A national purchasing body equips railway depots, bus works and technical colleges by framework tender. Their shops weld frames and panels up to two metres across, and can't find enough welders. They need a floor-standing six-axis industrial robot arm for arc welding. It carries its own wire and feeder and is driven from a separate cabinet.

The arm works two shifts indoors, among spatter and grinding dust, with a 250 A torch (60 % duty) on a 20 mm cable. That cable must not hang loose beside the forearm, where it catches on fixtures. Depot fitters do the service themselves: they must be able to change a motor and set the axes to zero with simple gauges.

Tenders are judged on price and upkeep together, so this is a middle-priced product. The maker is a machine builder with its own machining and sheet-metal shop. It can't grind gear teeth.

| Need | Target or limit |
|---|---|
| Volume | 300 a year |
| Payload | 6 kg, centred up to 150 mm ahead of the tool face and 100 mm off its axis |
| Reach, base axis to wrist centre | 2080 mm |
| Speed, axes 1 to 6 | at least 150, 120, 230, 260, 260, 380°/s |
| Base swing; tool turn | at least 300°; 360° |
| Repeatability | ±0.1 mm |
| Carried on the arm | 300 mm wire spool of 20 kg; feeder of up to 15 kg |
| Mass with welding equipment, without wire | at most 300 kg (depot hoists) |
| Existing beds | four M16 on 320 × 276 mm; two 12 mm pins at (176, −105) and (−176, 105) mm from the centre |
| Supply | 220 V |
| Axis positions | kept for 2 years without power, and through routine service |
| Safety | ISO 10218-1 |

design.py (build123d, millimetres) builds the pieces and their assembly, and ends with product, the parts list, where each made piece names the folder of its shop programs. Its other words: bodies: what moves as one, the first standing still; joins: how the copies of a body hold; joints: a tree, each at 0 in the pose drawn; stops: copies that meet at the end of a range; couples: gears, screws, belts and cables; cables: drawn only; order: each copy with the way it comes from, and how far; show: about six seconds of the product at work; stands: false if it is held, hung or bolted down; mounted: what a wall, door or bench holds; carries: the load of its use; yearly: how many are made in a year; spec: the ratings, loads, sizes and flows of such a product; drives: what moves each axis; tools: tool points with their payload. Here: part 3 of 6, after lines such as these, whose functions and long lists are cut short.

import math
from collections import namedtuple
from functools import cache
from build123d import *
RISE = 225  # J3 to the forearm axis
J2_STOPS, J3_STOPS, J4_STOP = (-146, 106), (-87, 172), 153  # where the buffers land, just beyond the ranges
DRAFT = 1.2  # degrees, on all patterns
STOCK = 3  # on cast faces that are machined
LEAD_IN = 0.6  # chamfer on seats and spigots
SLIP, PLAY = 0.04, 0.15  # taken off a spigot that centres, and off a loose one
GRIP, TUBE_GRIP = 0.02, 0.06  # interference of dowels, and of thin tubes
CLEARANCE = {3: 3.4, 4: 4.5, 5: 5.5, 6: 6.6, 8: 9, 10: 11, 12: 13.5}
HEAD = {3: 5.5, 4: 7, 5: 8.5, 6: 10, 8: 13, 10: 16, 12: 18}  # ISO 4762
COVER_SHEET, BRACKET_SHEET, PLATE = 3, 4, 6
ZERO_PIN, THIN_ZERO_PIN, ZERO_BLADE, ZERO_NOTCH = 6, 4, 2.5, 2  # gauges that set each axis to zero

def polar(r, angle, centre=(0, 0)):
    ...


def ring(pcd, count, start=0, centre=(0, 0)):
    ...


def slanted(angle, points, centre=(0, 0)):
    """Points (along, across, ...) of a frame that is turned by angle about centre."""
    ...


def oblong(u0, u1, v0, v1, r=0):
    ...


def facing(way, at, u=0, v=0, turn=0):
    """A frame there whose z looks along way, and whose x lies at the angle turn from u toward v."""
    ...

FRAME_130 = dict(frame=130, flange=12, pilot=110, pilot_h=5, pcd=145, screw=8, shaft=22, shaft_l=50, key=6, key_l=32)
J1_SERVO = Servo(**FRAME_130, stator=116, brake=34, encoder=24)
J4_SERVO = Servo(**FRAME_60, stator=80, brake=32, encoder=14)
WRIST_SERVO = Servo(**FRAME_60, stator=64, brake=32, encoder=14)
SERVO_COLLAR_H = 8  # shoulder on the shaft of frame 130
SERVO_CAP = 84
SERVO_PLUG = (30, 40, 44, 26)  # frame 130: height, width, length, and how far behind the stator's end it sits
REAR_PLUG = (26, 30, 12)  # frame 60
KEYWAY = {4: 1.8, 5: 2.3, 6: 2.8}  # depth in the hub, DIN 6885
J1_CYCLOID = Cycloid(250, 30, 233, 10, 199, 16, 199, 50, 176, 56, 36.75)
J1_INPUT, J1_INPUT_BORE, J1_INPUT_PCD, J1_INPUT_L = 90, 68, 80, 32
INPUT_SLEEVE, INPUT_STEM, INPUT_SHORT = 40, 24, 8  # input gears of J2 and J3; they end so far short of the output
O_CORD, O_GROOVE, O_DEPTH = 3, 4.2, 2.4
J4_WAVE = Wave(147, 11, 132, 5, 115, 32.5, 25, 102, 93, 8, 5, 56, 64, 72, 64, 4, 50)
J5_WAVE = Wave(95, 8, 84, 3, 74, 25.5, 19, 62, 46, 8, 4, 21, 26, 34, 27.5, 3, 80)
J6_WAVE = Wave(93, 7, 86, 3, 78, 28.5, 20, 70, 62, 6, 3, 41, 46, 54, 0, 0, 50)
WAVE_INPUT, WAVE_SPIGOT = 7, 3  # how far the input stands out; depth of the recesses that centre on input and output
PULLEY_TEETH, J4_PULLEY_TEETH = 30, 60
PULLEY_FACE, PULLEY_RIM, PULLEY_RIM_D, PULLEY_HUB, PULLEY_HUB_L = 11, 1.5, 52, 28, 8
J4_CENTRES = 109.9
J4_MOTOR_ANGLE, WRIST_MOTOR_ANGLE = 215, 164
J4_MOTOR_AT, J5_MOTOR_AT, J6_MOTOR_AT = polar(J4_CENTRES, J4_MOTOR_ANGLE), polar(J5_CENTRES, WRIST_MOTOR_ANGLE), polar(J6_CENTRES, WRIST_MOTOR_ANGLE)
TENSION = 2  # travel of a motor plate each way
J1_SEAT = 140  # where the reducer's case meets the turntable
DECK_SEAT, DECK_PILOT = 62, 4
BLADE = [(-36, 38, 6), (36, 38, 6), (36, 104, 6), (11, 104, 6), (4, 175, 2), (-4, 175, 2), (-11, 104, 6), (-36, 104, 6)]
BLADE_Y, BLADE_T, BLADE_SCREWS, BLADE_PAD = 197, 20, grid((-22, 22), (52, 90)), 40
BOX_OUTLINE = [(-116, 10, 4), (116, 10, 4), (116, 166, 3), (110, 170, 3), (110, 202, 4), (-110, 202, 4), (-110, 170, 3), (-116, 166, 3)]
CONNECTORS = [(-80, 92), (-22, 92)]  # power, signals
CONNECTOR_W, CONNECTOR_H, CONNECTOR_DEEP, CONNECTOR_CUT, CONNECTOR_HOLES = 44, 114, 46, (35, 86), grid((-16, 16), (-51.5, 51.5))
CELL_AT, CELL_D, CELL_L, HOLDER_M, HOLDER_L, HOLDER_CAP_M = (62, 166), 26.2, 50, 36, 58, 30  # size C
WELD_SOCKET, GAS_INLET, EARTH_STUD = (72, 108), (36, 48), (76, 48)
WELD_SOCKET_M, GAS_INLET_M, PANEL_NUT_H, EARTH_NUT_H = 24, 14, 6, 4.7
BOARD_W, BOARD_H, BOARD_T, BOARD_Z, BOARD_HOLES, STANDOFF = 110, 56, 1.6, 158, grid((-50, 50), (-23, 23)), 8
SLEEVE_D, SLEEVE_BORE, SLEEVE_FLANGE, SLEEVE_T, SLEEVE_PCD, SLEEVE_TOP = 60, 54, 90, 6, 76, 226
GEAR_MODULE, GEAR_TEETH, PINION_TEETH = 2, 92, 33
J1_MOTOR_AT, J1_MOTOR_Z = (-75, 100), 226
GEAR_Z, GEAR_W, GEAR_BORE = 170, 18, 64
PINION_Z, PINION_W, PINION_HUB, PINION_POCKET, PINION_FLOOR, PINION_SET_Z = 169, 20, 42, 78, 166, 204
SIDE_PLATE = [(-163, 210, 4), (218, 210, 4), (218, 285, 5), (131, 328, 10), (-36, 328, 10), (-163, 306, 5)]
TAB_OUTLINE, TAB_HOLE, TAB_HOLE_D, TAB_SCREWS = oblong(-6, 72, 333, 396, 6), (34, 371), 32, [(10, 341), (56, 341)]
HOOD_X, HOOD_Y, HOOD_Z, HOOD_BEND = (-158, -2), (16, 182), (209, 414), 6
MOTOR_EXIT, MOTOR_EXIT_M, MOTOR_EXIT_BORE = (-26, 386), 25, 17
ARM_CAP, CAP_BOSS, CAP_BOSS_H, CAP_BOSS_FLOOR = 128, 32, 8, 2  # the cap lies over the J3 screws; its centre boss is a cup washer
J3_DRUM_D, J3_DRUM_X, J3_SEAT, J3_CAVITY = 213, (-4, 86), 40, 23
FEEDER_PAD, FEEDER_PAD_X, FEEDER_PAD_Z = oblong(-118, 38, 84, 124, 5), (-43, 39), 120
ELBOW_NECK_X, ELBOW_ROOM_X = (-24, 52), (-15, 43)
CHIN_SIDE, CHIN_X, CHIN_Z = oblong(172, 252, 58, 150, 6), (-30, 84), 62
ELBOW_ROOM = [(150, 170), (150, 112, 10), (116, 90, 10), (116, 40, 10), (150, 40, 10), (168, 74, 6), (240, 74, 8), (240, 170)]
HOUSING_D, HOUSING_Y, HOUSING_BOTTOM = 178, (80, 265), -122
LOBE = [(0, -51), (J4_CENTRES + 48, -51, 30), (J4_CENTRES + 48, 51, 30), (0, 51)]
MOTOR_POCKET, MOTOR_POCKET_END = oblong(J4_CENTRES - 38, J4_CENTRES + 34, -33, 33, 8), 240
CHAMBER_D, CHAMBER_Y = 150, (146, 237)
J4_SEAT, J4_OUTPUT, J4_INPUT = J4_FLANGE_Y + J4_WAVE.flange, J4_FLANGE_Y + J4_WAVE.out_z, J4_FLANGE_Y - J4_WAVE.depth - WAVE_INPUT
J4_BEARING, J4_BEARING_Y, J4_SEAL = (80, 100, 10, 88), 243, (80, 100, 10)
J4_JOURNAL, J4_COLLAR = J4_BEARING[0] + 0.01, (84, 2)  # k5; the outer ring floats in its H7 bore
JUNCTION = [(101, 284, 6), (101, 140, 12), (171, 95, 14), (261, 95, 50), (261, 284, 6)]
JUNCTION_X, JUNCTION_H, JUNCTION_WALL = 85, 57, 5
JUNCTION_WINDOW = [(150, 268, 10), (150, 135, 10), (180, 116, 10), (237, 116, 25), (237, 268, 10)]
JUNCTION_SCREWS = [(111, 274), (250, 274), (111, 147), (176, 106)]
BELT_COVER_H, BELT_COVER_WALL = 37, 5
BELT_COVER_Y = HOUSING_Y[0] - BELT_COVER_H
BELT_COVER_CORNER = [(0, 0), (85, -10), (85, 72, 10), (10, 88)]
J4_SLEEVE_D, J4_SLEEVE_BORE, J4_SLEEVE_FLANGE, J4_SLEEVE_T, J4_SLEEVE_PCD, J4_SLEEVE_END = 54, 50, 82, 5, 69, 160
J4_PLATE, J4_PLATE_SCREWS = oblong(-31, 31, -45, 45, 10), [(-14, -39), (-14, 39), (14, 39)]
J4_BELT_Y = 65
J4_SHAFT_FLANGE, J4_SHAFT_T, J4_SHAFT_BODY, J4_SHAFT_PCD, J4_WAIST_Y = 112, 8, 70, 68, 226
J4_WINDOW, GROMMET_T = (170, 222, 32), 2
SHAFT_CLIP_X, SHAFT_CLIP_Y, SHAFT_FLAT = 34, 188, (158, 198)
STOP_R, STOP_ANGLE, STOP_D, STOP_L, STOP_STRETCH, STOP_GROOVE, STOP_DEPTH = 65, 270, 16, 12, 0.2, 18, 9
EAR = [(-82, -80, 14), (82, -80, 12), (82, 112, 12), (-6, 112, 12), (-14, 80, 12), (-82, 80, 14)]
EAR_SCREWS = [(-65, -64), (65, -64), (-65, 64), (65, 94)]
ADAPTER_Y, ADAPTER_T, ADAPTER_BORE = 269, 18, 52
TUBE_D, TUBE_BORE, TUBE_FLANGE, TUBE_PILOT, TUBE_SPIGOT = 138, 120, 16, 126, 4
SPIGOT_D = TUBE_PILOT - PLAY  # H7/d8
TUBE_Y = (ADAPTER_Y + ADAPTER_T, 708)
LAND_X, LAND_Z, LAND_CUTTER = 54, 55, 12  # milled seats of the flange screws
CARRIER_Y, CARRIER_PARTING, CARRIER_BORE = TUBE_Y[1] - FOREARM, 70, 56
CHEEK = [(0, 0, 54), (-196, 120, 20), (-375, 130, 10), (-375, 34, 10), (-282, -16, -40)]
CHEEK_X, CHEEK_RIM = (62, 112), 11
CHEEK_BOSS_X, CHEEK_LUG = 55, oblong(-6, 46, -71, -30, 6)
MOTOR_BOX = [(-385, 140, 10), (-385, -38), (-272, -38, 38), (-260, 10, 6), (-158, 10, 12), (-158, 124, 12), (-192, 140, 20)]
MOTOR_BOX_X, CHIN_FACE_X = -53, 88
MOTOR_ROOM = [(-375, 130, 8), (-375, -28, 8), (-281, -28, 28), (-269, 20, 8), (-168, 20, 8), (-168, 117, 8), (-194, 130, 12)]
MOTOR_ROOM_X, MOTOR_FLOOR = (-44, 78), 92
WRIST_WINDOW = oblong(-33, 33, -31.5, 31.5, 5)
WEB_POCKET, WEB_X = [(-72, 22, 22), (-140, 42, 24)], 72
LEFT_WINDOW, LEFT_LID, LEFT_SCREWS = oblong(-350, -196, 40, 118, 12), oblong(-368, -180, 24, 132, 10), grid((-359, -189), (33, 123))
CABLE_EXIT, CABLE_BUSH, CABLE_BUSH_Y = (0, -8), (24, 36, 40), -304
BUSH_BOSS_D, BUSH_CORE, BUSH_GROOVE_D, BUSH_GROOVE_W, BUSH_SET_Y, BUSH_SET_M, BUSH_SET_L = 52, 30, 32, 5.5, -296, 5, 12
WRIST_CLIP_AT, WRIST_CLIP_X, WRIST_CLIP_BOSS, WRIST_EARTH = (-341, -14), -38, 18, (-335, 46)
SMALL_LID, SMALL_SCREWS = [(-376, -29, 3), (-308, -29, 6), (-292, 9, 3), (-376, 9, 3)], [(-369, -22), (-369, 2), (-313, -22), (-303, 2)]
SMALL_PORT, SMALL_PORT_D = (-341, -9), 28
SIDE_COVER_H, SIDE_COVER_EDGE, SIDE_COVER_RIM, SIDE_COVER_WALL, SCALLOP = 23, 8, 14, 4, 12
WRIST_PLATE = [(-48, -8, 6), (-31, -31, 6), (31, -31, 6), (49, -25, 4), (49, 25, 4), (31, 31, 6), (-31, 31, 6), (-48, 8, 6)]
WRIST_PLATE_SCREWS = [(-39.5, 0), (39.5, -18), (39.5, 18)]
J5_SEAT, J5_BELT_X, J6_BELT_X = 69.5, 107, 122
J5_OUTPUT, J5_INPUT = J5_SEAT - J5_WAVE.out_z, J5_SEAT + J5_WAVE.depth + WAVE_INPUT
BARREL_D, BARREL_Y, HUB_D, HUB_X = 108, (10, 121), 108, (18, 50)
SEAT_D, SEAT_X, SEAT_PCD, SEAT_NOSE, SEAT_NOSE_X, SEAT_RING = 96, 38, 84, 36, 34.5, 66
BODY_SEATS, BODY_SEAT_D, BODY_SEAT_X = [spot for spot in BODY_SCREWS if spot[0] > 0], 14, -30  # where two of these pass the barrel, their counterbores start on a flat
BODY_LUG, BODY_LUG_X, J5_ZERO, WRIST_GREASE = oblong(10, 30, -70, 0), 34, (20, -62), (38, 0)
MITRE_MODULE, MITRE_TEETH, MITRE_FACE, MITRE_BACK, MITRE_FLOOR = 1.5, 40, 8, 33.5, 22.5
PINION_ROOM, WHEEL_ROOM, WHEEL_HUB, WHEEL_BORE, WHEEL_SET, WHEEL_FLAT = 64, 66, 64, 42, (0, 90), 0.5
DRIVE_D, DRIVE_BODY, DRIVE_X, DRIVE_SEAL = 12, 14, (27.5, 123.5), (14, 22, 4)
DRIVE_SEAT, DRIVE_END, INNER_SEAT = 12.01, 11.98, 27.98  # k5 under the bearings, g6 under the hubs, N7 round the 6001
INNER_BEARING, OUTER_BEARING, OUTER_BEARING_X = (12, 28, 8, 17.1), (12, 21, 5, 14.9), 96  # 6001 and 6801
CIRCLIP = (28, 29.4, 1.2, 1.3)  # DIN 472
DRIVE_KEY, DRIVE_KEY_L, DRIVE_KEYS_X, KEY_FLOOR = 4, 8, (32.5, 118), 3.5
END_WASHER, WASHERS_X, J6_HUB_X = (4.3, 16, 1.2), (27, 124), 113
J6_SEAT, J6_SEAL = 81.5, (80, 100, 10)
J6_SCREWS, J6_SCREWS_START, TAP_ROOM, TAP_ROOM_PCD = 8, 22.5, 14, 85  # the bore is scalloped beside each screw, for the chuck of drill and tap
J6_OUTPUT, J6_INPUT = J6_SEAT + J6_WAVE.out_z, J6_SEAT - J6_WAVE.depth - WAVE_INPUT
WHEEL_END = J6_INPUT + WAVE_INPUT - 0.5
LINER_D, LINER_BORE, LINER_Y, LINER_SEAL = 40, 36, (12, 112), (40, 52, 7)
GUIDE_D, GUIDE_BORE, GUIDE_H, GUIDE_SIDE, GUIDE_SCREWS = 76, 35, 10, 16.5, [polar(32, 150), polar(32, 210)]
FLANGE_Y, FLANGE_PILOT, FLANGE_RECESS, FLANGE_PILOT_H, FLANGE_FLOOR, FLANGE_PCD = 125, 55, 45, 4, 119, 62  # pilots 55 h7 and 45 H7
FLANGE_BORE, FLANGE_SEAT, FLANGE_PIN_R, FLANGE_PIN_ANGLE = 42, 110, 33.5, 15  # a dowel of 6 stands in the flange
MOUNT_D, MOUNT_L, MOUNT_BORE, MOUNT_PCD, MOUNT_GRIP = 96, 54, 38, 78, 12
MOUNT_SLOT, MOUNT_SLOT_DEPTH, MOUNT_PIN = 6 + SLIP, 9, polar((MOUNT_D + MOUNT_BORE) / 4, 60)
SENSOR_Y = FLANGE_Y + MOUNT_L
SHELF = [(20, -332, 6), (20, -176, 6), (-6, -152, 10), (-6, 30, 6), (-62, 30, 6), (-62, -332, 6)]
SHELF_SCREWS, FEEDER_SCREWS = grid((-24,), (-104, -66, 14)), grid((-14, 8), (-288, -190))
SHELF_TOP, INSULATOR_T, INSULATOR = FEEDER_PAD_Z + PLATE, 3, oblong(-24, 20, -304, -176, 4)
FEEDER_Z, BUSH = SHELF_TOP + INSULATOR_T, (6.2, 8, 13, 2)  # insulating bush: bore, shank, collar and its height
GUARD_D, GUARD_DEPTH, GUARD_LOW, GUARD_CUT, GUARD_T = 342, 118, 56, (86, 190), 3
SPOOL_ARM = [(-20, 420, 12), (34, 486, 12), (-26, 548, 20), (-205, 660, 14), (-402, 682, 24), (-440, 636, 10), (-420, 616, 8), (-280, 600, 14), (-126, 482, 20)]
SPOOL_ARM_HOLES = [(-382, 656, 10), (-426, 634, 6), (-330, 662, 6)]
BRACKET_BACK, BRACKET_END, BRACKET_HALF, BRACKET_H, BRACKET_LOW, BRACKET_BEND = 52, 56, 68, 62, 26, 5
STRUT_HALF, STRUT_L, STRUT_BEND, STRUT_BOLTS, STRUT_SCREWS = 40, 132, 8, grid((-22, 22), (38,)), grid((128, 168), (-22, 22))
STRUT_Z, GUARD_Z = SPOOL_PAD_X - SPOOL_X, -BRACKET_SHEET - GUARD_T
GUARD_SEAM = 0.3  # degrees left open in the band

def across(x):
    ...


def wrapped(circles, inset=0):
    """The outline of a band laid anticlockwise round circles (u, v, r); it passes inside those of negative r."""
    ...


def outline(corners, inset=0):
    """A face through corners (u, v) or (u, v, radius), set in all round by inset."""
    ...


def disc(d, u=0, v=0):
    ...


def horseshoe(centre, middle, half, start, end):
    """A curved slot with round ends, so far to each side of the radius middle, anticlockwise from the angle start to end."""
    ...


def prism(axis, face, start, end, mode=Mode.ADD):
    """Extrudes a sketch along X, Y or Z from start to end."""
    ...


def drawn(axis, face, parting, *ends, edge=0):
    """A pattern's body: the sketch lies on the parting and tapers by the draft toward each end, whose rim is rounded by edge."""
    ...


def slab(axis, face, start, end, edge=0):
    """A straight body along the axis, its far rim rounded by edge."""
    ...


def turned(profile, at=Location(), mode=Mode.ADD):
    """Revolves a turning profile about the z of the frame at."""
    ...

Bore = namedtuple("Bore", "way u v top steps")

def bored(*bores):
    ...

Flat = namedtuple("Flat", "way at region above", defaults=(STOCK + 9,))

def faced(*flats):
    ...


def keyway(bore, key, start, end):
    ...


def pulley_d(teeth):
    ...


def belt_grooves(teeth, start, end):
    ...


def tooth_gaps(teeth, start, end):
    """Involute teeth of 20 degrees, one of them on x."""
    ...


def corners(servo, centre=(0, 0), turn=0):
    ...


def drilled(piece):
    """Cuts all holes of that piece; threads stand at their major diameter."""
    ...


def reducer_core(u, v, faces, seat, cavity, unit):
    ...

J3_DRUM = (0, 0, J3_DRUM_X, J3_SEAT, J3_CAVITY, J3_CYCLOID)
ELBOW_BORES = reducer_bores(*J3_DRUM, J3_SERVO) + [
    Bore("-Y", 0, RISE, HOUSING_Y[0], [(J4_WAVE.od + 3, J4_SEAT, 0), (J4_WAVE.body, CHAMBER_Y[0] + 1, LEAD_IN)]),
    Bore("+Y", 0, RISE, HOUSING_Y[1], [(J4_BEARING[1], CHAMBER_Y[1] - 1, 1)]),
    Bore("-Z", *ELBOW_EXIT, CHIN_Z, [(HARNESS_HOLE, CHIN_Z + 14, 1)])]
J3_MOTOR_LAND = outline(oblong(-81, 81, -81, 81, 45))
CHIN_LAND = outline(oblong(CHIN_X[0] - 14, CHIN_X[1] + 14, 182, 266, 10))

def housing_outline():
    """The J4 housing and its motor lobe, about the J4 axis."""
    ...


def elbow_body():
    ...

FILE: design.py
@cache
def elbow_room():
    stock = 2 * STOCK
    with BuildPart() as room:
        turned([(0, HOUSING_Y[0] - 30), (J4_WAVE.od + 3 - stock, HOUSING_Y[0] - 30), (J4_WAVE.od + 3 - stock, J4_SEAT - STOCK), (J4_WAVE.body - stock, J4_SEAT - STOCK),
                (J4_WAVE.body - stock, CHAMBER_Y[0]), (CHAMBER_D, CHAMBER_Y[0], 4), (CHAMBER_D, CHAMBER_Y[1], 4), (J4_BEARING[1] - stock, CHAMBER_Y[1], 5),
                (J4_BEARING[1] - stock, HOUSING_Y[1] + 40), (0, HOUSING_Y[1] + 40)], facing("+Y", 0, 0, RISE))
        prism("Y", outline(slanted(J4_MOTOR_ANGLE, MOTOR_POCKET, (0, RISE))), HOUSING_Y[0] - 30, MOTOR_POCKET_END)
        prism("Y", outline(slanted(J4_MOTOR_ANGLE, oblong(40, J4_CENTRES, -32, 32, 8), (0, RISE))), CHAMBER_Y[0] + 1, CHAMBER_Y[1] - 1)
        prism("X", outline(JUNCTION_WINDOW, 1), 20, JUNCTION_X + 40)
        prism("X", outline(ELBOW_ROOM), *ELBOW_ROOM_X)
        reducer_core(*J3_DRUM)
    return room.part


ELBOW_FLATS = [Flat("-X", J3_DRUM_X[0], J3_MOTOR_LAND),
               Flat("+X", J3_DRUM_X[1], disc(J3_DRUM_D + 4)),
               Flat("+X", JUNCTION_X, outline(JUNCTION, -4)),
               Flat("+X", JUNCTION_X, outline(oblong(HOUSING_Y[0] - 8, HOUSING_Y[1] + 12, RISE - 40, RISE + 40))),
               Flat("-Y", HOUSING_Y[0], Pos(0, RISE) * housing_outline().scale(1.005)),
               Flat("+Y", HOUSING_Y[1], disc(HOUSING_D + 4, 0, RISE)),
               Flat("+Z", FEEDER_PAD_Z, outline(oblong(-60, 60, -130, 48))),
               Flat("-Z", CHIN_Z, CHIN_LAND)]


def stop_groove(inset=0):
    """Its ends meet the buffer at the stops of J4."""
    sweep = J4_STOP - math.degrees((STOP_GROOVE - STOP_D) / 2 / STOP_R)
    return horseshoe((0, RISE), STOP_R, STOP_GROOVE / 2 - inset, STOP_ANGLE - sweep, STOP_ANGLE + sweep)


def make_elbow_housing():
    with BuildPart() as elbow:
        add(elbow_body())
        add(elbow_room(), mode=Mode.SUBTRACT)
        faced(*ELBOW_FLATS)
        bored(*ELBOW_BORES)
        prism("Y", stop_groove(), HOUSING_Y[1] - STOP_DEPTH, HOUSING_Y[1], Mode.SUBTRACT)
        drilled("Elbow housing")
    return elbow.part


@cache
def belt_cover_body():
    rim = HOUSING_Y[0] + STOCK
    with BuildPart() as cover:
        for face in (disc(HOUSING_D), outline(slanted(J4_MOTOR_ANGLE, LOBE)), outline(BELT_COVER_CORNER)):
            add(drawn("Y", face, rim, BELT_COVER_Y))
        back = cover.faces().sort_by(Axis.Y)[0]
        chamfer(back.edges(), 2)
        add(drawn("Y", disc(J4_SLEEVE_FLANGE + 4), BELT_COVER_Y + 1, BELT_COVER_Y - 2))
    return cover.part


@cache
def belt_cover_room():
    floor = BELT_COVER_Y + BELT_COVER_WALL
    with BuildPart() as room:
        add(slab("Y", disc(J4_WAVE.od), HOUSING_Y[0] + 30, floor, 3))
        add(slab("Y", outline(slanted(J4_MOTOR_ANGLE, oblong(30, J4_CENTRES + 34, -46, 46, 12))), HOUSING_Y[0] + 30, floor, 3))
    return room.part


BELT_COVER_BORE = Bore("-Y", 0, 0, BELT_COVER_Y, [(J4_SLEEVE_D, BELT_COVER_Y + BELT_COVER_WALL + 1, LEAD_IN)])


BELT_COVER_FLATS = [Flat("+Y", HOUSING_Y[0], disc(3 * HOUSING_D)),
                    Flat("-Y", BELT_COVER_Y, disc(J4_SLEEVE_FLANGE + 8))]


def make_belt_cover():
    with BuildPart() as cover:
        add(belt_cover_body())
        add(belt_cover_room(), mode=Mode.SUBTRACT)
        faced(*BELT_COVER_FLATS)
        bored(BELT_COVER_BORE)
        drilled("Belt cover")
    return cover.part


@cache
def junction_cover_body():
    return drawn("X", outline(JUNCTION), JUNCTION_X - STOCK, JUNCTION_X + JUNCTION_H, edge=4)


@cache
def junction_cover_room():
    with BuildPart() as room:
        add(slab("X", outline(JUNCTION, JUNCTION_WALL + 1), JUNCTION_X - 30, JUNCTION_X + JUNCTION_H - JUNCTION_WALL))
        for y, z in JUNCTION_SCREWS:  # screw bosses
            prism("X", disc(17, y, z), JUNCTION_X - STOCK, JUNCTION_X + JUNCTION_H, Mode.SUBTRACT)
    return room.part


JUNCTION_FLATS = [Flat("-X", JUNCTION_X, outline(JUNCTION, -10))]


def make_junction_cover():
    with BuildPart() as cover:
        add(junction_cover_body())
        add(junction_cover_room(), mode=Mode.SUBTRACT)
        faced(*JUNCTION_FLATS)
        drilled("Junction cover")
    return cover.part


# ================================================================ forearm
TUBE_BORES = [Bore(way, 0, 0, y, [(TUBE_PILOT, y + depth, LEAD_IN)]) for way, y, depth in (("-Y", TUBE_Y[0], TUBE_SPIGOT + 2), ("+Y", TUBE_Y[1], -TUBE_SPIGOT - 2))]


def eared_flange(parting, y0, y1):
    """The eared flange between y0 and y1, with draft from the parting to the left and right."""
    lean = math.tan(math.radians(DRAFT))
    edge = [(x, z + math.copysign(lean, z) * (EAR[1][0] - abs(x - parting)), r) for x, z, r in EAR]
    ridge = [(parting, z + math.copysign(lean * EAR[1][0], z)) for z in (EAR[0][1], EAR[2][1])]
    face = outline([edge[0], ridge[0], *edge[1:3], ridge[1], *edge[3:]] if parting == 0 else edge)
    return slab("Y", face, y0 - 5, y1 + 5) & drawn("X", outline(oblong(y0, y1, -200, 200)), parting, -200, 200)


@cache
def tube_body():
    (rear, front), thick, middle = TUBE_Y, TUBE_FLANGE + STOCK, sum(TUBE_Y) / 2  # a fine seam runs round the middle
    with BuildPart() as tube:
        add(eared_flange(0, rear - STOCK - 1, rear + thick))
        add(eared_flange(0, front - thick, front + STOCK + 1))
        turned([(0, rear + 10), (TUBE_D + 10, rear + 10), (TUBE_D + 10, rear + thick - 2), (TUBE_D, rear + thick + 5),
                (TUBE_D, middle - 1.5), (TUBE_D + 1, middle), (TUBE_D, middle + 1.5), (TUBE_D, front - thick - 5),
                (TUBE_D + 10, front - thick + 2), (TUBE_D + 10, front - 10), (0, front - 10)], facing("+Y", 0))
    return tube.part


@cache
def tube_room():
    return slab("Y", disc(TUBE_BORE), TUBE_Y[0] - 60, TUBE_Y[1] + 60)


def screw_lands():
    """For each flange screw: the side it is milled from, and the cutter's path (y, z) along the flange."""
    faces = (TUBE_Y[0] + TUBE_FLANGE + LAND_CUTTER / 2, TUBE_Y[1] - TUBE_FLANGE - LAND_CUTTER / 2)
    return [(math.copysign(1, x), (y, z - math.copysign(64 - LAND_Z, z)), (y, z + math.copysign(26, z))) for y in faces for x, z in EAR_SCREWS]


TUBE_FLATS = [Flat("-Y", TUBE_Y[0], disc(3 * TUBE_D)),
              Flat("+Y", TUBE_Y[1], disc(3 * TUBE_D))]


def make_forearm_tube():
    with BuildPart() as tube:
        add(tube_body())
        add(tube_room(), mode=Mode.SUBTRACT)
        faced(*TUBE_FLATS)
        for side, start, end in screw_lands():
            prism("X", wrapped([(*start, LAND_CUTTER / 2), (*end, LAND_CUTTER / 2)]), side * LAND_X, side * TUBE_D, Mode.SUBTRACT)
        bored(*TUBE_BORES)
        drilled("Forearm tube")
    return tube.part


CARRIER_BORES = [Bore("-X", 0, 0, CHEEK_BOSS_X, [(J5_WAVE.od + 2, J5_SEAT, 0), (J5_WAVE.body, MOTOR_FLOOR + 1, LEAD_IN)]),
                 Bore("-Y", 0, 0, CARRIER_Y - TUBE_SPIGOT, [(CARRIER_BORE, MOTOR_ROOM[0][0] + 5, 1)]),
                 Bore("+X", *SMALL_PORT, CHIN_FACE_X, [(SMALL_PORT_D, MOTOR_ROOM_X[1] - 1, 0)]),
                 Bore("-Y", *CABLE_EXIT, CABLE_BUSH_Y - 4, [(CABLE_BUSH[1], CABLE_BUSH_Y + CABLE_BUSH[2] + 14, 0)])]


def belt_recess(extra=0):
    """The room for both belts inside the cheek's rim."""
    return wrapped([(u, v, r - CHEEK_RIM - extra) if abs(r) > 2 * CHEEK_RIM else (u + 7 * (u < -300), v + (-7 if v > 100 else 7) * (u < -300), max(r - CHEEK_RIM, 6) - extra) for u, v, r in CHEEK])


@cache
def carrier_body():
    with BuildPart() as carrier:
        add(drawn("X", wrapped(CHEEK, -1), CARRIER_PARTING, CHEEK_X[1] + STOCK))
        add(drawn("X", wrapped(CHEEK, -1), CARRIER_PARTING, CHEEK_X[0], edge=5))
        add(drawn("X", disc(2 * CHEEK[0][2] + 1), CARRIER_PARTING, CHEEK_BOSS_X))
        add(drawn("X", outline(CHEEK_LUG), CARRIER_PARTING, CHEEK_BOSS_X + 1, CARRIER_PARTING + 8, edge=3))
        add(drawn("X", outline(MOTOR_BOX, -0.5), CARRIER_PARTING, MOTOR_BOX_X - STOCK, CHIN_FACE_X, edge=5))
        add(eared_flange(CARRIER_PARTING, CARRIER_Y - TUBE_SPIGOT - STOCK - 2, CARRIER_Y + TUBE_FLANGE + 3))
    return carrier.part


@cache
def carrier_room():
    with BuildPart() as room:
        add(slab("X", outline(MOTOR_ROOM), MOTOR_ROOM_X[1], MOTOR_ROOM_X[0], 4))
        prism("X", disc(WRIST_CLIP_BOSS, *WRIST_CLIP_AT), MOTOR_BOX_X, WRIST_CLIP_X, Mode.SUBTRACT)
        boss, ends = wrapped([(CABLE_EXIT[0], z, BUSH_BOSS_D / 2) for z in (CABLE_EXIT[1], MOTOR_BOX[1][1])]), (MOTOR_BOX[3][0], CABLE_BUSH_Y)
        add(slab("Y", boss, *ends, 4) - slab("Y", disc(BUSH_CORE, *CABLE_EXIT), *ends), mode=Mode.SUBTRACT)
        prism("X", belt_recess(2), MOTOR_FLOOR + STOCK, CHEEK_X[1] + 35)
        prism("X", wrapped(WEB_POCKET), WEB_X, CHEEK_X[1])
        for centre in (J5_MOTOR_AT, J6_MOTOR_AT):
            prism("X", outline(slanted(WRIST_MOTOR_ANGLE, WRIST_WINDOW, centre)), MOTOR_ROOM_X[1] - 5, CHEEK_X[1])
        prism("X", outline(LEFT_WINDOW), MOTOR_BOX_X - 35, 0)
        prism("X", disc(J5_WAVE.body - 2 * STOCK), CHEEK_BOSS_X - 30, CHEEK_X[1])
    return room.part


CARRIER_FLATS = [Flat("+X", CHEEK_X[1], wrapped(CHEEK, -6)),
                 Flat("+X", MOTOR_FLOOR, belt_recess(), 30),
                 Flat("-X", MOTOR_BOX_X, outline(MOTOR_BOX, -2) - outline(oblong(-450, MOTOR_ROOM[0][0], -200, 200))),
                 Flat("-Y", CARRIER_Y - TUBE_SPIGOT, disc(3 * TUBE_D)),
                 Flat("-Y", CARRIER_Y, disc(3 * TUBE_D) - disc(SPIGOT_D))]


def make_wrist_carrier():
    with BuildPart() as carrier:
        add(carrier_body())
        add(carrier_room(), mode=Mode.SUBTRACT)
        faced(*CARRIER_FLATS)
        bored(*CARRIER_BORES)
        drilled("Wrist carrier")
    return carrier.part


@cache
def side_cover_body():
    with BuildPart() as cover:
        add(drawn("X", wrapped(CHEEK), CHEEK_X[1] - STOCK, CHEEK_X[1] + SIDE_COVER_H))
        chamfer(cover.faces().sort_by(Axis.X)[-1].edges(), SIDE_COVER_EDGE)
    return cover.part


@cache
def side_cover_room():
    return slab("X", belt_recess(SIDE_COVER_RIM - CHEEK_RIM), CHEEK_X[1] - 30, CHEEK_X[1] + SIDE_COVER_H - SIDE_COVER_WALL, 2)


SIDE_COVER_FLATS = [Flat("-X", CHEEK_X[1], wrapped(CHEEK, -10))]


def make_side_cover():
    with BuildPart() as cover:
        add(side_cover_body())
        add(side_cover_room(), mode=Mode.SUBTRACT)
        faced(*SIDE_COVER_FLATS)
        drilled("Side cover")
    return cover.part


# ================================================================ wrist
WRIST_BORES = [Bore("+Y", 0, 0, BARREL_Y[1], [(J6_SEAL[1], BARREL_Y[1] - J6_SEAL[2], LEAD_IN), (J6_WAVE.od + 2, J6_SEAT, 0), (J6_WAVE.body, J6_SEAT - J6_WAVE.depth - 1, LEAD_IN), (WHEEL_ROOM, MITRE_FLOOR, 0),
                                               (LINER_D - TUBE_GRIP, LINER_Y[0], LEAD_IN), (GUIDE_BORE, BARREL_Y[0] - STOCK - 1, 0)]),
               Bore("+X", 0, 0, HUB_X[1], [(SEAT_D, SEAT_X, LEAD_IN), (PINION_ROOM, MITRE_FLOOR, 0)])]


def zero_notch(inner, outer):
    """The cutter's way for a notch on x; at the zero of J6 a gauge blade lies in the barrel's and in the flange's."""
    return wrapped([(inner, 0, ZERO_BLADE / 2), (outer, 0, ZERO_BLADE / 2)])


BARREL_NOTCH, FLANGE_NOTCH = (-BARREL_D / 2 - 2, -J6_SEAL[1] / 2 + 2), (-J6_SEAL[0] / 2 - 2, -J6_SEAL[0] / 2 + 2)


@cache
def wrist_body_body():
    def between(x0, x1, y0, y1):
        return drawn("Z", outline(oblong(x0, x1, y0, y1)), 0, -BARREL_D, BARREL_D)

    with BuildPart() as body:
        add(slab("Y", disc(BARREL_D), BARREL_Y[1] + 10, BARREL_Y[0] - STOCK - 1.5, 8) & between(-BARREL_D, BARREL_D, BARREL_Y[0] - STOCK - 1, BARREL_Y[1] + STOCK))
        add(slab("X", disc(HUB_D - 0.5), HUB_X[1] + 10, HUB_X[0], 6) & between(HUB_X[0], HUB_X[1] + STOCK, -HUB_D, HUB_D))
        add(drawn("Z", outline(oblong(BODY_LUG_X, HUB_X[1] + STOCK + 0.5, BODY_LUG[0][0], BODY_LUG[1][0], 2)), 0, BODY_LUG[0][1]))
    return body.part


@cache
def wrist_body_room():
    stock = 2 * STOCK
    with BuildPart() as room:
        turned([(0, MITRE_FLOOR + STOCK), (WHEEL_ROOM - stock, MITRE_FLOOR + STOCK), (WHEEL_ROOM - stock, J6_SEAT + STOCK), (J6_WAVE.od - stock, J6_SEAT + STOCK),
                (J6_WAVE.od - stock, BARREL_Y[1] + 60), (0, BARREL_Y[1] + 60)], facing("+Y", 0))
    return room.part


WRIST_FLATS = [Flat("+Y", BARREL_Y[1], disc(2 * BARREL_D)),
               Flat("+X", HUB_X[1], disc(HUB_D + 16).fuse(outline(BODY_LUG, -4)).clean()),
               Flat("-Y", BARREL_Y[0], outline(oblong(-BARREL_D, GUIDE_SIDE + 0.5, -BARREL_D, BARREL_D)))]


def make_wrist_body():
    with BuildPart() as body:
        add(wrist_body_body())
        add(wrist_body_room(), mode=Mode.SUBTRACT)
        faced(*WRIST_FLATS)
        bored(*WRIST_BORES)
        for spot in ring(TAP_ROOM_PCD, J6_SCREWS, J6_SCREWS_START):
            prism("Y", disc(TAP_ROOM, *spot), J6_SEAT, BARREL_Y[1], Mode.SUBTRACT)
        for y, z in BODY_SEATS:
            prism("X", wrapped([(0, z, BODY_SEAT_D / 2), (y, z, BODY_SEAT_D / 2)]), -BARREL_D, BODY_SEAT_X, Mode.SUBTRACT)
        prism("Y", zero_notch(*BARREL_NOTCH), BARREL_Y[1] - ZERO_NOTCH, BARREL_Y[1], Mode.SUBTRACT)
        drilled("Wrist body")
    return body.part


def make_cable_guide():
    back, face = BARREL_Y[0] - GUIDE_H, BARREL_Y[0]
    with BuildPart() as guide:  # open toward the hub
        section = outline([(GUIDE_BORE / 2, face), (GUIDE_BORE / 2, back, GUIDE_H - 1), (GUIDE_D / 2, back, 1), (GUIDE_D / 2, face)])
        revolve(section, Axis.Y)
        split(bisect_by=across(GUIDE_SIDE - 4), keep=Keep.BOTTOM)
        drilled("Cable guide")
    return guide.part


# ================================================================ turned pieces; heights are those along the joint's axis
PINION_TOP = J1_MOTOR_Z - SERVO_COLLAR_H


def flanged_tube(bore, d, flange, foot, thick, end):
    return [(bore, foot, 2), (flange, foot, LEAD_IN), (flange, foot + thick), (d, foot + thick), (d, end, 1), (bore, end, LEAD_IN)]


PROFILES = {
    "Centre gear": [(GEAR_BORE, J1_SEAT + J1_INPUT_L), (J1_INPUT, J1_SEAT + J1_INPUT_L), (J1_INPUT, GEAR_Z, LEAD_IN), (GEAR_MODULE * (GEAR_TEETH + 2), GEAR_Z),
                    (GEAR_MODULE * (GEAR_TEETH + 2), GEAR_Z + GEAR_W), (GEAR_BORE, GEAR_Z + GEAR_W, 1)],
    "Pinion": [(J1_SERVO.shaft, PINION_Z), (GEAR_MODULE * (PINION_TEETH + 2), PINION_Z), (GEAR_MODULE * (PINION_TEETH + 2), PINION_Z + PINION_W), (PINION_HUB, PINION_Z + PINION_W),
               (PINION_HUB, PINION_TOP, 1), (J1_SERVO.shaft, PINION_TOP, LEAD_IN)],
    "J1 sleeve": flanged_tube(SLEEVE_BORE, SLEEVE_D - SLIP, SLEEVE_FLANGE, DECK_SEAT - SLEEVE_T, SLEEVE_T, SLEEVE_TOP),
    "J4 sleeve": flanged_tube(J4_SLEEVE_BORE, J4_SLEEVE_D - SLIP, J4_SLEEVE_FLANGE, BELT_COVER_Y - J4_SLEEVE_T, J4_SLEEVE_T, J4_SLEEVE_END),
    "J4 pulley": [(J4_WAVE.bore, J4_BELT_Y - PULLEY_FACE / 2), (pulley_d(J4_PULLEY_TEETH), J4_BELT_Y - PULLEY_FACE / 2), (pulley_d(J4_PULLEY_TEETH), J4_BELT_Y + PULLEY_FACE / 2),
                  (J4_WAVE.in_d + 8, J4_BELT_Y + PULLEY_FACE / 2), (J4_WAVE.in_d + 8, J4_INPUT + WAVE_SPIGOT), (J4_WAVE.in_d, J4_INPUT + WAVE_SPIGOT, LEAD_IN), (J4_WAVE.in_d, J4_INPUT), (J4_WAVE.bore, J4_INPUT)],
    "J4 shaft": [(J4_WAVE.bore, J4_OUTPUT, LEAD_IN), (J4_WAVE.out_d, J4_OUTPUT), (J4_WAVE.out_d, J4_OUTPUT - WAVE_SPIGOT, LEAD_IN), (J4_SHAFT_FLANGE, J4_OUTPUT - WAVE_SPIGOT, LEAD_IN),
                 (J4_SHAFT_FLANGE, J4_OUTPUT + J4_SHAFT_T, LEAD_IN), (J4_SHAFT_BODY, J4_OUTPUT + J4_SHAFT_T), (J4_SHAFT_BODY, J4_WAIST_Y), (J4_COLLAR[0], J4_BEARING_Y - J4_COLLAR[1]),
                 (J4_COLLAR[0], J4_BEARING_Y), (J4_JOURNAL, J4_BEARING_Y), (J4_JOURNAL, ADAPTER_Y + WAVE_SPIGOT, 1), (J4_WAVE.bore, ADAPTER_Y + WAVE_SPIGOT, LEAD_IN)],
    "J5 pulley": [(DRIVE_BODY + 2, J5_INPUT), (J5_WAVE.in_d, J5_INPUT), (J5_WAVE.in_d, J5_INPUT - WAVE_SPIGOT, LEAD_IN), (J5_WAVE.in_d + 6, J5_INPUT - WAVE_SPIGOT), (J5_WAVE.in_d + 6, J5_BELT_X - PULLEY_FACE / 2),
                  (pulley_d(PULLEY_TEETH), J5_BELT_X - PULLEY_FACE / 2), (pulley_d(PULLEY_TEETH), J5_BELT_X + PULLEY_FACE / 2), (DRIVE_BODY + 2, J5_BELT_X + PULLEY_FACE / 2)],

    "J6 pulley": [(DRIVE_D, J6_HUB_X, 0.4), (2 * DRIVE_D, J6_HUB_X), (2 * DRIVE_D, J6_BELT_X - PULLEY_FACE / 2), (pulley_d(PULLEY_TEETH), J6_BELT_X - PULLEY_FACE / 2), (pulley_d(PULLEY_TEETH), J6_BELT_X + PULLEY_FACE / 2),
                  (END_WASHER[1] + 2, J6_BELT_X + PULLEY_FACE / 2, LEAD_IN), (END_WASHER[1] + 2, WASHERS_X[1]), (DRIVE_D, WASHERS_X[1])],
    "Pulley spacer": [(DRIVE_D + 0.1, OUTER_BEARING_X + OUTER_BEARING[2], 0.3), (OUTER_BEARING[3] - 0.1, OUTER_BEARING_X + OUTER_BEARING[2]), (OUTER_BEARING[3] - 0.1, J6_HUB_X), (DRIVE_D + 0.1, J6_HUB_X, 0.3)],
    "Drive shaft": [(0, DRIVE_X[0]), (DRIVE_END, DRIVE_X[0], 0.4), (DRIVE_END, SEAT_X), (DRIVE_SEAT, SEAT_X), (DRIVE_SEAT, SEAT_X + INNER_BEARING[2]), (DRIVE_BODY, SEAT_X + INNER_BEARING[2], 0.4),
                    (DRIVE_BODY, OUTER_BEARING_X), (DRIVE_SEAT, OUTER_BEARING_X), (DRIVE_SEAT, OUTER_BEARING_X + OUTER_BEARING[2]), (DRIVE_END, OUTER_BEARING_X + OUTER_BEARING[2]),
                    (DRIVE_END, DRIVE_X[1], 0.4), (0, DRIVE_X[1])],
    "Bearing seat": [(INNER_SEAT, SEAT_NOSE_X, 0.5), (SEAT_NOSE, SEAT_NOSE_X, LEAD_IN), (SEAT_NOSE, SEAT_X), (SEAT_D - SLIP, SEAT_X, LEAD_IN), (SEAT_D - SLIP, J5_OUTPUT + WAVE_SPIGOT, LEAD_IN),
                     (J5_WAVE.out_d, J5_OUTPUT + WAVE_SPIGOT, LEAD_IN), (J5_WAVE.out_d, J5_OUTPUT), (DRIVE_SEAL[1], J5_OUTPUT, 0.4), (DRIVE_SEAL[1], SEAT_X + INNER_BEARING[2], 0.5), (INNER_SEAT, SEAT_X + INNER_BEARING[2])],
    "Tool flange": [(LINER_SEAL[1], J6_OUTPUT, LEAD_IN), (J6_WAVE.out_d, J6_OUTPUT), (J6_WAVE.out_d, J6_OUTPUT - WAVE_SPIGOT, LEAD_IN), (J6_SEAL[0], J6_OUTPUT - WAVE_SPIGOT, 1), (J6_SEAL[0], FLANGE_Y, LEAD_IN),
                    (FLANGE_PILOT, FLANGE_Y), (FLANGE_PILOT, FLANGE_Y + FLANGE_PILOT_H, LEAD_IN), (FLANGE_RECESS, FLANGE_Y + FLANGE_PILOT_H, LEAD_IN), (FLANGE_RECESS, FLANGE_FLOOR), (FLANGE_BORE, FLANGE_FLOOR, LEAD_IN),
                    (FLANGE_BORE, J6_OUTPUT + LINER_SEAL[2]), (LINER_SEAL[1], J6_OUTPUT + LINER_SEAL[2])],
    "Liner": [(LINER_BORE, LINER_Y[0], 0.3), (LINER_D, LINER_Y[0], LEAD_IN), (LINER_D, LINER_Y[1], 1), (LINER_BORE, LINER_Y[1], LEAD_IN)],
    "Torch mount": [(MOUNT_BORE, FLANGE_Y + FLANGE_PILOT_H + 1, 2), (FLANGE_PILOT + SLIP, FLANGE_Y + FLANGE_PILOT_H + 1), (FLANGE_PILOT + SLIP, FLANGE_Y, LEAD_IN), (MOUNT_D, FLANGE_Y, 2), (MOUNT_D, SENSOR_Y, 2),
                    (MOUNT_BORE, SENSOR_Y, LEAD_IN)]}


def make_centre_gear():
    with BuildPart() as gear:
        turned(PROFILES["Centre gear"])
        tooth_gaps(GEAR_TEETH, GEAR_Z, GEAR_Z + GEAR_W)
        drilled("Centre gear")
    return gear.part


def make_pinion():
    with BuildPart() as pinion:
        turned(PROFILES["Pinion"])
        tooth_gaps(PINION_TEETH, PINION_Z, PINION_Z + PINION_W)
        keyway(J1_SERVO.shaft, J1_SERVO.key, PINION_Z, PINION_TOP)
        drilled("Pinion")
    return pinion.part


def make_j1_sleeve():
    with BuildPart() as sleeve:
        turned(PROFILES["J1 sleeve"])
        drilled("J1 sleeve")
    return sleeve.part


def make_j4_sleeve():
    with BuildPart() as sleeve:
        turned(PROFILES["J4 sleeve"])
        drilled("J4 sleeve")
    return sleeve.part


def make_j4_pulley():
    with BuildPart() as pulley:
        turned(PROFILES["J4 pulley"])
        belt_grooves(J4_PULLEY_TEETH, J4_BELT_Y - PULLEY_FACE, J4_BELT_Y + PULLEY_FACE)
        drilled("J4 pulley")
    return pulley.part


def make_j5_pulley():
    with BuildPart() as pulley:
        turned(PROFILES["J5 pulley"])
        belt_grooves(PULLEY_TEETH, J5_BELT_X - PULLEY_FACE, J5_BELT_X + PULLEY_FACE)
        drilled("J5 pulley")
    return pulley.part


def make_j6_pulley():
    with BuildPart() as pulley:
        turned(PROFILES["J6 pulley"])
        belt_grooves(PULLEY_TEETH, J6_BELT_X - PULLEY_FACE, J6_BELT_X + PULLEY_FACE)
        keyway(DRIVE_D, DRIVE_KEY, J6_HUB_X, WASHERS_X[1])
    return pulley.part


def make_pulley_spacer():
    with BuildPart() as spacer:
        turned(PROFILES["Pulley spacer"])
    return spacer.part


def slot_along(start, end, width):
    """A round-ended slot across x, from start to end along z."""
    return wrapped([(0, start + width / 2, width / 2), (0, end - width / 2, width / 2)])


def make_j4_shaft():
    with BuildPart() as shaft:
        turned(PROFILES["J4 shaft"])
        prism("X", slot_along(*J4_WINDOW), 0, J4_SHAFT_BODY, Mode.SUBTRACT)  # the wrist cables go in here
        prism("Y", outline(oblong(-J4_SHAFT_BODY / 2, J4_SHAFT_BODY / 2, *SHAFT_FLAT)), -J4_SHAFT_BODY, -SHAFT_CLIP_X, Mode.SUBTRACT)  # and are clamped here
        drilled("J4 shaft")
    return shaft.part


def make_grommet():
    start, end, width = J4_WINDOW
    outside, inside = J4_SHAFT_BODY + 2 * GROMMET_T, J4_WAVE.bore - GROMMET_T
    with BuildPart() as grommet:  # lines the window of the J4 shaft
        for grow, bore in ((-0.05, inside), (3, J4_SHAFT_BODY)):
            add(slab("X", slot_along(start - grow, end + grow, width + 2 * grow), 0, outside) & slab("Z", disc(outside) - disc(bore), start - 5, end + 5))
        prism("X", slot_along(start + GROMMET_T, end - GROMMET_T, width - 2 * GROMMET_T), 0, outside, Mode.SUBTRACT)
    return grommet.part


def make_drive_shaft():
    with BuildPart() as shaft:
        turned(PROFILES["Drive shaft"])
        for x in DRIVE_KEYS_X:
            prism("X", slot_along(x - DRIVE_KEY_L / 2, x + DRIVE_KEY_L / 2, DRIVE_KEY), KEY_FLOOR, DRIVE_D, Mode.SUBTRACT)
        drilled("Drive shaft")
    return shaft.part


def make_bearing_seat():
    with BuildPart() as seat:
        turned(PROFILES["Bearing seat"])
        prism("Z", disc(CIRCLIP[1]), SEAT_X - CIRCLIP[3], SEAT_X, Mode.SUBTRACT)
        prism("Z", disc(SEAT_RING + O_CORD + O_GROOVE) - disc(SEAT_RING + O_CORD - O_GROOVE), SEAT_X, SEAT_X + O_DEPTH, Mode.SUBTRACT)
        drilled("Bearing seat")
    return seat.part


def make_tool_flange():
    with BuildPart() as flange:
        turned(PROFILES["Tool flange"])
        prism("Z", zero_notch(*FLANGE_NOTCH), FLANGE_Y - ZERO_NOTCH, FLANGE_Y, Mode.SUBTRACT)
        drilled("Tool flange")
    return flange.part


def make_liner():
    with BuildPart() as liner:  # keeps the torch cable from the mitre gears, and their grease in
        turned(PROFILES["Liner"])
    return liner.part


def mount_slot(inset=0):
    """For the flange's dowel; it is open to the recess, so that no thin wall stands between them."""
    return wrapped([(*polar(r, FLANGE_PIN_ANGLE), MOUNT_SLOT / 2 - inset) for r in (FLANGE_PILOT / 2, FLANGE_PIN_R + 1)])


def make_torch_mount():
    with BuildPart() as mount:  # insulates the torch from the arm
        turned(PROFILES["Torch mount"])
        prism("Z", mount_slot(), FLANGE_Y, FLANGE_Y + MOUNT_SLOT_DEPTH, Mode.SUBTRACT)
        drilled("Torch mount")
    return mount.part


# ================================================================ milled from plate
ADAPTER_BORES = [Bore("-Y", 0, 0, ADAPTER_Y, [(J4_JOURNAL + SLIP, ADAPTER_Y + WAVE_SPIGOT, LEAD_IN)]),
                 Bore("+Y", 0, 0, TUBE_Y[0] + TUBE_SPIGOT, [(ADAPTER_BORE, ADAPTER_Y + WAVE_SPIGOT - 1, 1)])]


def make_forearm_flange():
    with BuildPart() as flange:
        prism("Y", outline(EAR), ADAPTER_Y, TUBE_Y[0])
        turned([(0, TUBE_Y[0]), (SPIGOT_D, TUBE_Y[0]), (SPIGOT_D, TUBE_Y[0] + TUBE_SPIGOT, LEAD_IN), (0, TUBE_Y[0] + TUBE_SPIGOT)], facing("+Y", 0))
        bored(*ADAPTER_BORES)
        drilled("Forearm flange")
    return flange.part


# ================================================================ flat pieces
def plate(name, corners_, thickness, *cutouts):
    with BuildPart() as sheet:
        with BuildSketch():
            add(corners_)
            for cutout in cutouts:
                add(cutout, mode=Mode.SUBTRACT)
        extrude(amount=thickness)
        drilled(name)
    return sheet.part


def tension_slots(spots):
    return [wrapped([(u - TENSION, v, CLEARANCE[4] / 2), (u + TENSION, v, CLEARANCE[4] / 2)]) for u, v in spots]


def make_connector_panel():
    w, h = CONNECTOR_CUT
    windows = [outline(oblong(x - w / 2, x + w / 2, z - h / 2, z + h / 2, 2)) for x, z in CONNECTORS]
    return plate("Connector panel", outline(BOX_OUTLINE, 0.5), BRACKET_SHEET, *windows, disc(WELD_SOCKET_M + 0.5, *WELD_SOCKET), disc(GAS_INLET_M + 0.5, *GAS_INLET),
                 disc(HOLDER_M + 0.5, *CELL_AT))


def make_stop_blade():
    return plate("Stop blade", outline(BLADE), BLADE_T)


def make_side_plate():
    return plate("Side plate", outline(SIDE_PLATE), COVER_SHEET)


def make_cable_tab():
    return plate("Cable tab", outline(TAB_OUTLINE), BRACKET_SHEET, disc(TAB_HOLE_D, *TAB_HOLE))


def make_spool_arm():
    return plate("Spool arm", outline(SPOOL_ARM), BRACKET_SHEET, *[disc(d, y, z) for y, z, d in SPOOL_ARM_HOLES])


def make_guard_disc():
    return plate("Guard disc", disc(GUARD_D), GUARD_T)


def make_arm_cap():
    return plate("Arm cap", disc(ARM_CAP), COVER_SHEET)


def make_feeder_shelf():
    return plate("Feeder shelf", outline(SHELF), PLATE, *[disc(BUSH[1] + 0.2, *spot) for spot in FEEDER_SCREWS])


def make_feeder_insulator():
    return plate("Feeder insulator", outline(INSULATOR), INSULATOR_T)


def make_j4_motor_plate():
    return plate("J4 motor plate", outline(J4_PLATE), PLATE, disc(J4_SERVO.pilot + 0.3), *tension_slots(J4_PLATE_SCREWS))


def make_wrist_motor_plate():
    return plate("Wrist motor plate", outline(WRIST_PLATE), PLATE, disc(WRIST_SERVO.pilot + 0.3), *tension_slots(WRIST_PLATE_SCREWS))


def make_left_lid():
    return plate("Left lid", outline(LEFT_LID), COVER_SHEET)


def make_small_lid():
    return plate("Small lid", outline(SMALL_LID), COVER_SHEET)


def make_battery_board():
    with BuildPart() as board:
        with BuildSketch():
            Rectangle(BOARD_W, BOARD_H)
            with Locations(*BOARD_HOLES):
                Circle(3.2 / 2, mode=Mode.SUBTRACT)
        extrude(amount=BOARD_T)
    return board.part


# ================================================================ bent pieces
def bent(corner, flat_end, leg_end, radius, thickness):
    """The section of a right-angle bend: its outer corner, and the ends of its two legs."""
    (u, v), du, dv = corner, math.copysign(thickness, flat_end - corner[0]), math.copysign(thickness, leg_end - corner[1])
    return outline([(flat_end, v), (u, v, radius + thickness), (u, leg_end), (u + du, leg_end), (u + du, v + dv, radius), (flat_end, v + dv)])


def make_motor_hood():
    with BuildPart() as hood:
        prism("X", bent((HOOD_Y[1] + COVER_SHEET, HOOD_Z[1] + COVER_SHEET), HOOD_Y[0], HOOD_Z[0], HOOD_BEND, COVER_SHEET), *HOOD_X)
        prism("Y", disc(MOTOR_EXIT_M + 0.5, *MOTOR_EXIT), HOOD_Y[1], HOOD_Y[1] + COVER_SHEET, Mode.SUBTRACT)
        drilled("Motor hood")
    return hood.part


BRACKET_FLAT = (BRACKET_END - BRACKET_BEND - BRACKET_SHEET, BRACKET_HALF - BRACKET_BEND - BRACKET_SHEET)


def make_spool_bracket():
    with BuildPart() as bracket:
        prism("Y", bent((BRACKET_END, 0), -BRACKET_BACK, BRACKET_H, BRACKET_BEND, BRACKET_SHEET), -BRACKET_FLAT[1], BRACKET_FLAT[1])
        slope = outline([(-BRACKET_BACK, -1), (BRACKET_FLAT[0], -1), (BRACKET_FLAT[0], BRACKET_H), (-BRACKET_BACK, BRACKET_LOW)])
        for side in (-1, 1):
            cheek = slab("X", bent((side * BRACKET_HALF, 0), 0, BRACKET_H + 1, BRACKET_BEND, BRACKET_SHEET), -BRACKET_BACK - 1, BRACKET_END)
            add(cheek & slab("Y", slope, -BRACKET_HALF - 1, BRACKET_HALF + 1))
        drilled("Spool bracket")
    return bracket.part


STRUT_TIP = 16


def make_spool_strut():
    with BuildPart() as strut:
        prism("Y", bent((BRACKET_END, STRUT_Z), BRACKET_END + STRUT_L, STRUT_TIP, STRUT_BEND, PLATE), -STRUT_HALF, STRUT_HALF)
        drilled("Spool strut")
    return strut.part


def make_guard_band():
    opening = (GUARD_CUT[1] - GUARD_CUT[0]) / 2
    with BuildPart() as band:
        prism("Z", disc(GUARD_D) - disc(GUARD_D - 2 * GUARD_T), -GUARD_DEPTH, 0)
        for half, top in ((opening, -GUARD_LOW), (GUARD_SEAM / 2, 1)):
            prism("Z", outline([(0, 0), polar(GUARD_D, -half), polar(GUARD_D, half)]), -GUARD_DEPTH, top, Mode.SUBTRACT)
    return band.part


# ================================================================ servo motors; z runs along the shaft from the flange, the plug lies toward x
def servo_section(servo):
    """The body: a square whose corners are cut back for the screws."""
    half, flat = servo.frame / 2, 0.26 * servo.frame
    body = outline([p for turn in (0, 90, 180, 270) for p in slanted(turn, [(half, -flat, 2), (half, flat, 2)])])
    return body - [disc(HEAD[servo.screw] + 4, *spot) for spot in corners(servo)]


def rotor_profile(servo, gap=0):
    neck, drum = servo.shaft + 6 + 2 * gap / 10, 0.54 * servo.frame + 2 * gap
    front, rear, end = -2 * servo.flange + gap, -servo.stator + 2 * servo.flange - gap, -servo.stator - servo.brake - servo.encoder / 2 - gap
    shoulder = (SERVO_COLLAR_H if servo.frame > 100 else servo.pilot_h) + gap
    return [(0, shoulder), (neck, shoulder), (neck, front), (drum, front), (drum, rear), (neck - 6, rear), (neck - 6, end), (0, end)]


def make_stator(servo, name):
    half, (high, wide, long, back) = servo.frame / 2, SERVO_PLUG
    with BuildPart() as stator:
        prism("Z", outline(oblong(-half, half, -half, half, 0.12 * servo.frame)), -servo.flange, 0)
        prism("Z", servo_section(servo), -servo.stator, -servo.flange)
        turned([(0, 0), (servo.pilot - SLIP, 0), (servo.pilot - SLIP, servo.pilot_h, LEAD_IN), (0, servo.pilot_h)])
        if servo.frame > 100:
            middle = back - servo.stator
            add(slab("X", outline(oblong(-wide / 2, wide / 2, middle - long / 2, middle + long / 2, 4)), half - 1, half + high, 2))
            add(slab("X", disc(wide - 10, 0, middle), half + high - 1, half + high + 14, 2))
        turned(rotor_profile(servo, 0.5), mode=Mode.SUBTRACT)
        drilled(name)
    return stator.part


def make_rotor(servo, name=None):
    with BuildPart() as rotor:
        turned(rotor_profile(servo))
        turned([(0, 0), (servo.shaft - 0.02, 0), (servo.shaft - 0.02, servo.shaft_l, LEAD_IN), (0, servo.shaft_l)])
        prism("X", slot_along(servo.shaft_l - servo.key_l - 1, servo.shaft_l - 1, servo.key - 0.02), 0, key_top(servo))
        if name:
            drilled(name)
    return rotor.part


def key_top(servo):
    return servo.shaft / 2 + KEYWAY[servo.key] - 0.3


def make_brake(servo):
    with BuildPart() as brake:
        add(slab("Z", servo_section(servo), -servo.stator, -servo.stator - servo.brake))
        turned(rotor_profile(servo, 0.5), mode=Mode.SUBTRACT)
    return brake.part


def make_encoder(servo):
    start, (long, wide, high) = -servo.stator - servo.brake, REAR_PLUG
    with BuildPart() as encoder:
        add(slab("Z", disc(min(SERVO_CAP, servo.frame - 6)), start, start - servo.encoder, 3))
        if servo.frame < 100:
            add(slab("Z", outline(oblong(-long / 2, long / 2, -wide / 2, wide / 2, 3)), start - servo.encoder + 1, start - servo.encoder - high, 1))
        turned(rotor_profile(servo, 0.5), mode=Mode.SUBTRACT)
    return encoder.part


# ================================================================ reducers, their teeth undrawn
def carrier_profile(unit, bore, gap=0):
    d, waist, start = unit.output - SLIP + 2 * gap, unit.output - 14 + 2 * gap, -min(unit.pilot_l, 14)
    return [(bore, start - gap), (d, start - gap), (d, 3 + gap), (waist, 3 + gap), (waist, unit.flange - 3 - gap), (d, unit.flange - 3 - gap), (d, unit.output_l, LEAD_IN), (bore, unit.output_l)]


O_RING_AT = Pos(0, 0, -7)


def make_cycloid_case(unit, name):
    pilot = unit.pilot - SLIP
    with BuildPart() as case:
        turned([(unit.output - 20, -unit.pilot_l), (pilot, -unit.pilot_l, 1), (pilot, 0), (unit.od, 0, 1), (unit.od, unit.flange, 1), (unit.nose, unit.flange), (unit.nose, unit.nose_l, 1), (unit.output - 20, unit.nose_l)])
        turned(carrier_profile(unit, 0, 0.1), mode=Mode.SUBTRACT)
        prism("Z", disc(unit.output + 0.16), -unit.pilot_l, 0, Mode.SUBTRACT)
        turned(oblong(unit.pilot - 2 * O_DEPTH, unit.od, -O_GROOVE / 2, O_GROOVE / 2), O_RING_AT, Mode.SUBTRACT)
        drilled(name)
    return case.part


def input_profile(unit, motor_face, gap=0):
    """The input gear of a solid reducer: a sleeve on the motor's shaft, and the stem that carries its teeth."""
    start, end = motor_face + SERVO_COLLAR_H, motor_face + FRAME_130["shaft_l"] + 6
    return [(0, start), (INPUT_SLEEVE + 2 * gap, start, 1), (INPUT_SLEEVE + 2 * gap, end + gap), (INPUT_STEM + 2 * gap, end + gap), (INPUT_STEM + 2 * gap, unit.output_l - INPUT_SHORT + gap), (0, unit.output_l - INPUT_SHORT + gap)]


def make_cycloid_output(unit, name, motor_face):
    with BuildPart() as carrier:
        turned(carrier_profile(unit, 0))
        turned(input_profile(unit, motor_face, 0.1), mode=Mode.SUBTRACT)
        drilled(name)
    return carrier.part


def make_input_gear(unit, name, servo, motor_face):
    with BuildPart() as gear:
        turned(input_profile(unit, motor_face))
        bored(Bore("-Z", 0, 0, motor_face + SERVO_COLLAR_H, [(servo.shaft, motor_face + servo.shaft_l + 2, LEAD_IN)]))
        keyway(servo.shaft, servo.key, motor_face, motor_face + servo.shaft_l + 1)
        drilled(name)
    return gear.part


def make_j1_reducer_output():
    with BuildPart() as carrier:
        turned(carrier_profile(J1_CYCLOID, J1_INPUT_BORE))
        turned([(0, -J1_INPUT_L), (J1_INPUT + 0.1, -J1_INPUT_L), (J1_INPUT + 0.1, -0.1), (J1_INPUT + 8.1, -0.1), (J1_INPUT + 8.1, 12.1), (0, 12.1)], mode=Mode.SUBTRACT)
        drilled("J1 reducer output")
    return carrier.part


def make_j1_reducer_input():
    with BuildPart() as hub:
        turned([(J1_INPUT_BORE, -J1_INPUT_L), (J1_INPUT - SLIP, -J1_INPUT_L, LEAD_IN), (J1_INPUT - SLIP, 0), (J1_INPUT + 8, 0), (J1_INPUT + 8, 12), (J1_INPUT_BORE, 12)])
        drilled("J1 reducer input")
    return hub.part


def make_o_ring(bore):
    with BuildPart() as o_ring:
        Torus(bore / 2 + O_CORD / 2, O_CORD / 2)
    return o_ring.part


def o_ring_bore(unit):
    return unit.pilot - 5


def wave_output_profile(unit, bore, gap=0):
    d, start = unit.out_d - SLIP + 2 * gap, 10 - unit.depth - gap
    return [(bore, start), (d, start), (d, -gap), (d + 5, -gap), (d + 5, 6 + gap), (d, 6 + gap), (d, unit.out_z, LEAD_IN), (bore, unit.out_z)]


def make_wave_case(unit, name):
    body = unit.body - SLIP
    with BuildPart() as case:
        turned([(unit.in_d + 0.1, -unit.depth), (body, -unit.depth, LEAD_IN), (body, 0), (unit.od, 0, 0.4), (unit.od, unit.flange, 0.4), (body, unit.flange), (body, unit.out_z - 4, LEAD_IN), (unit.in_d + 0.1, unit.out_z - 4)])
        turned(wave_output_profile(unit, 0, 0.1), mode=Mode.SUBTRACT)
        drilled(name)
    return case.part


def make_wave_output(unit, name):
    with BuildPart() as output:
        turned(wave_output_profile(unit, unit.shaft + 0.1))
        drilled(name)
    return output.part


def make_wave_input(unit, name):
    start, step, bore = -unit.depth - WAVE_INPUT, 9.8 - unit.depth, unit.bore + 0.02  # H7
    with BuildPart() as shaft:
        turned([(bore, start, 0.3), (unit.in_d - SLIP, start, 0.4), (unit.in_d - SLIP, step), (unit.shaft, step), (unit.shaft, unit.out_z - 1), (bore, unit.out_z - 1)])
        if unit.in_pcd:
            drilled(name)
        else:
            for angle in WHEEL_SET:  # flats for the mitre wheel's set screws
                prism("Z", outline(slanted(angle, oblong((unit.in_d - SLIP) / 2 - WHEEL_FLAT, unit.in_d, -unit.bore / 2, unit.bore / 2))), start, WHEEL_END - J6_SEAT, Mode.SUBTRACT)
    return shaft.part
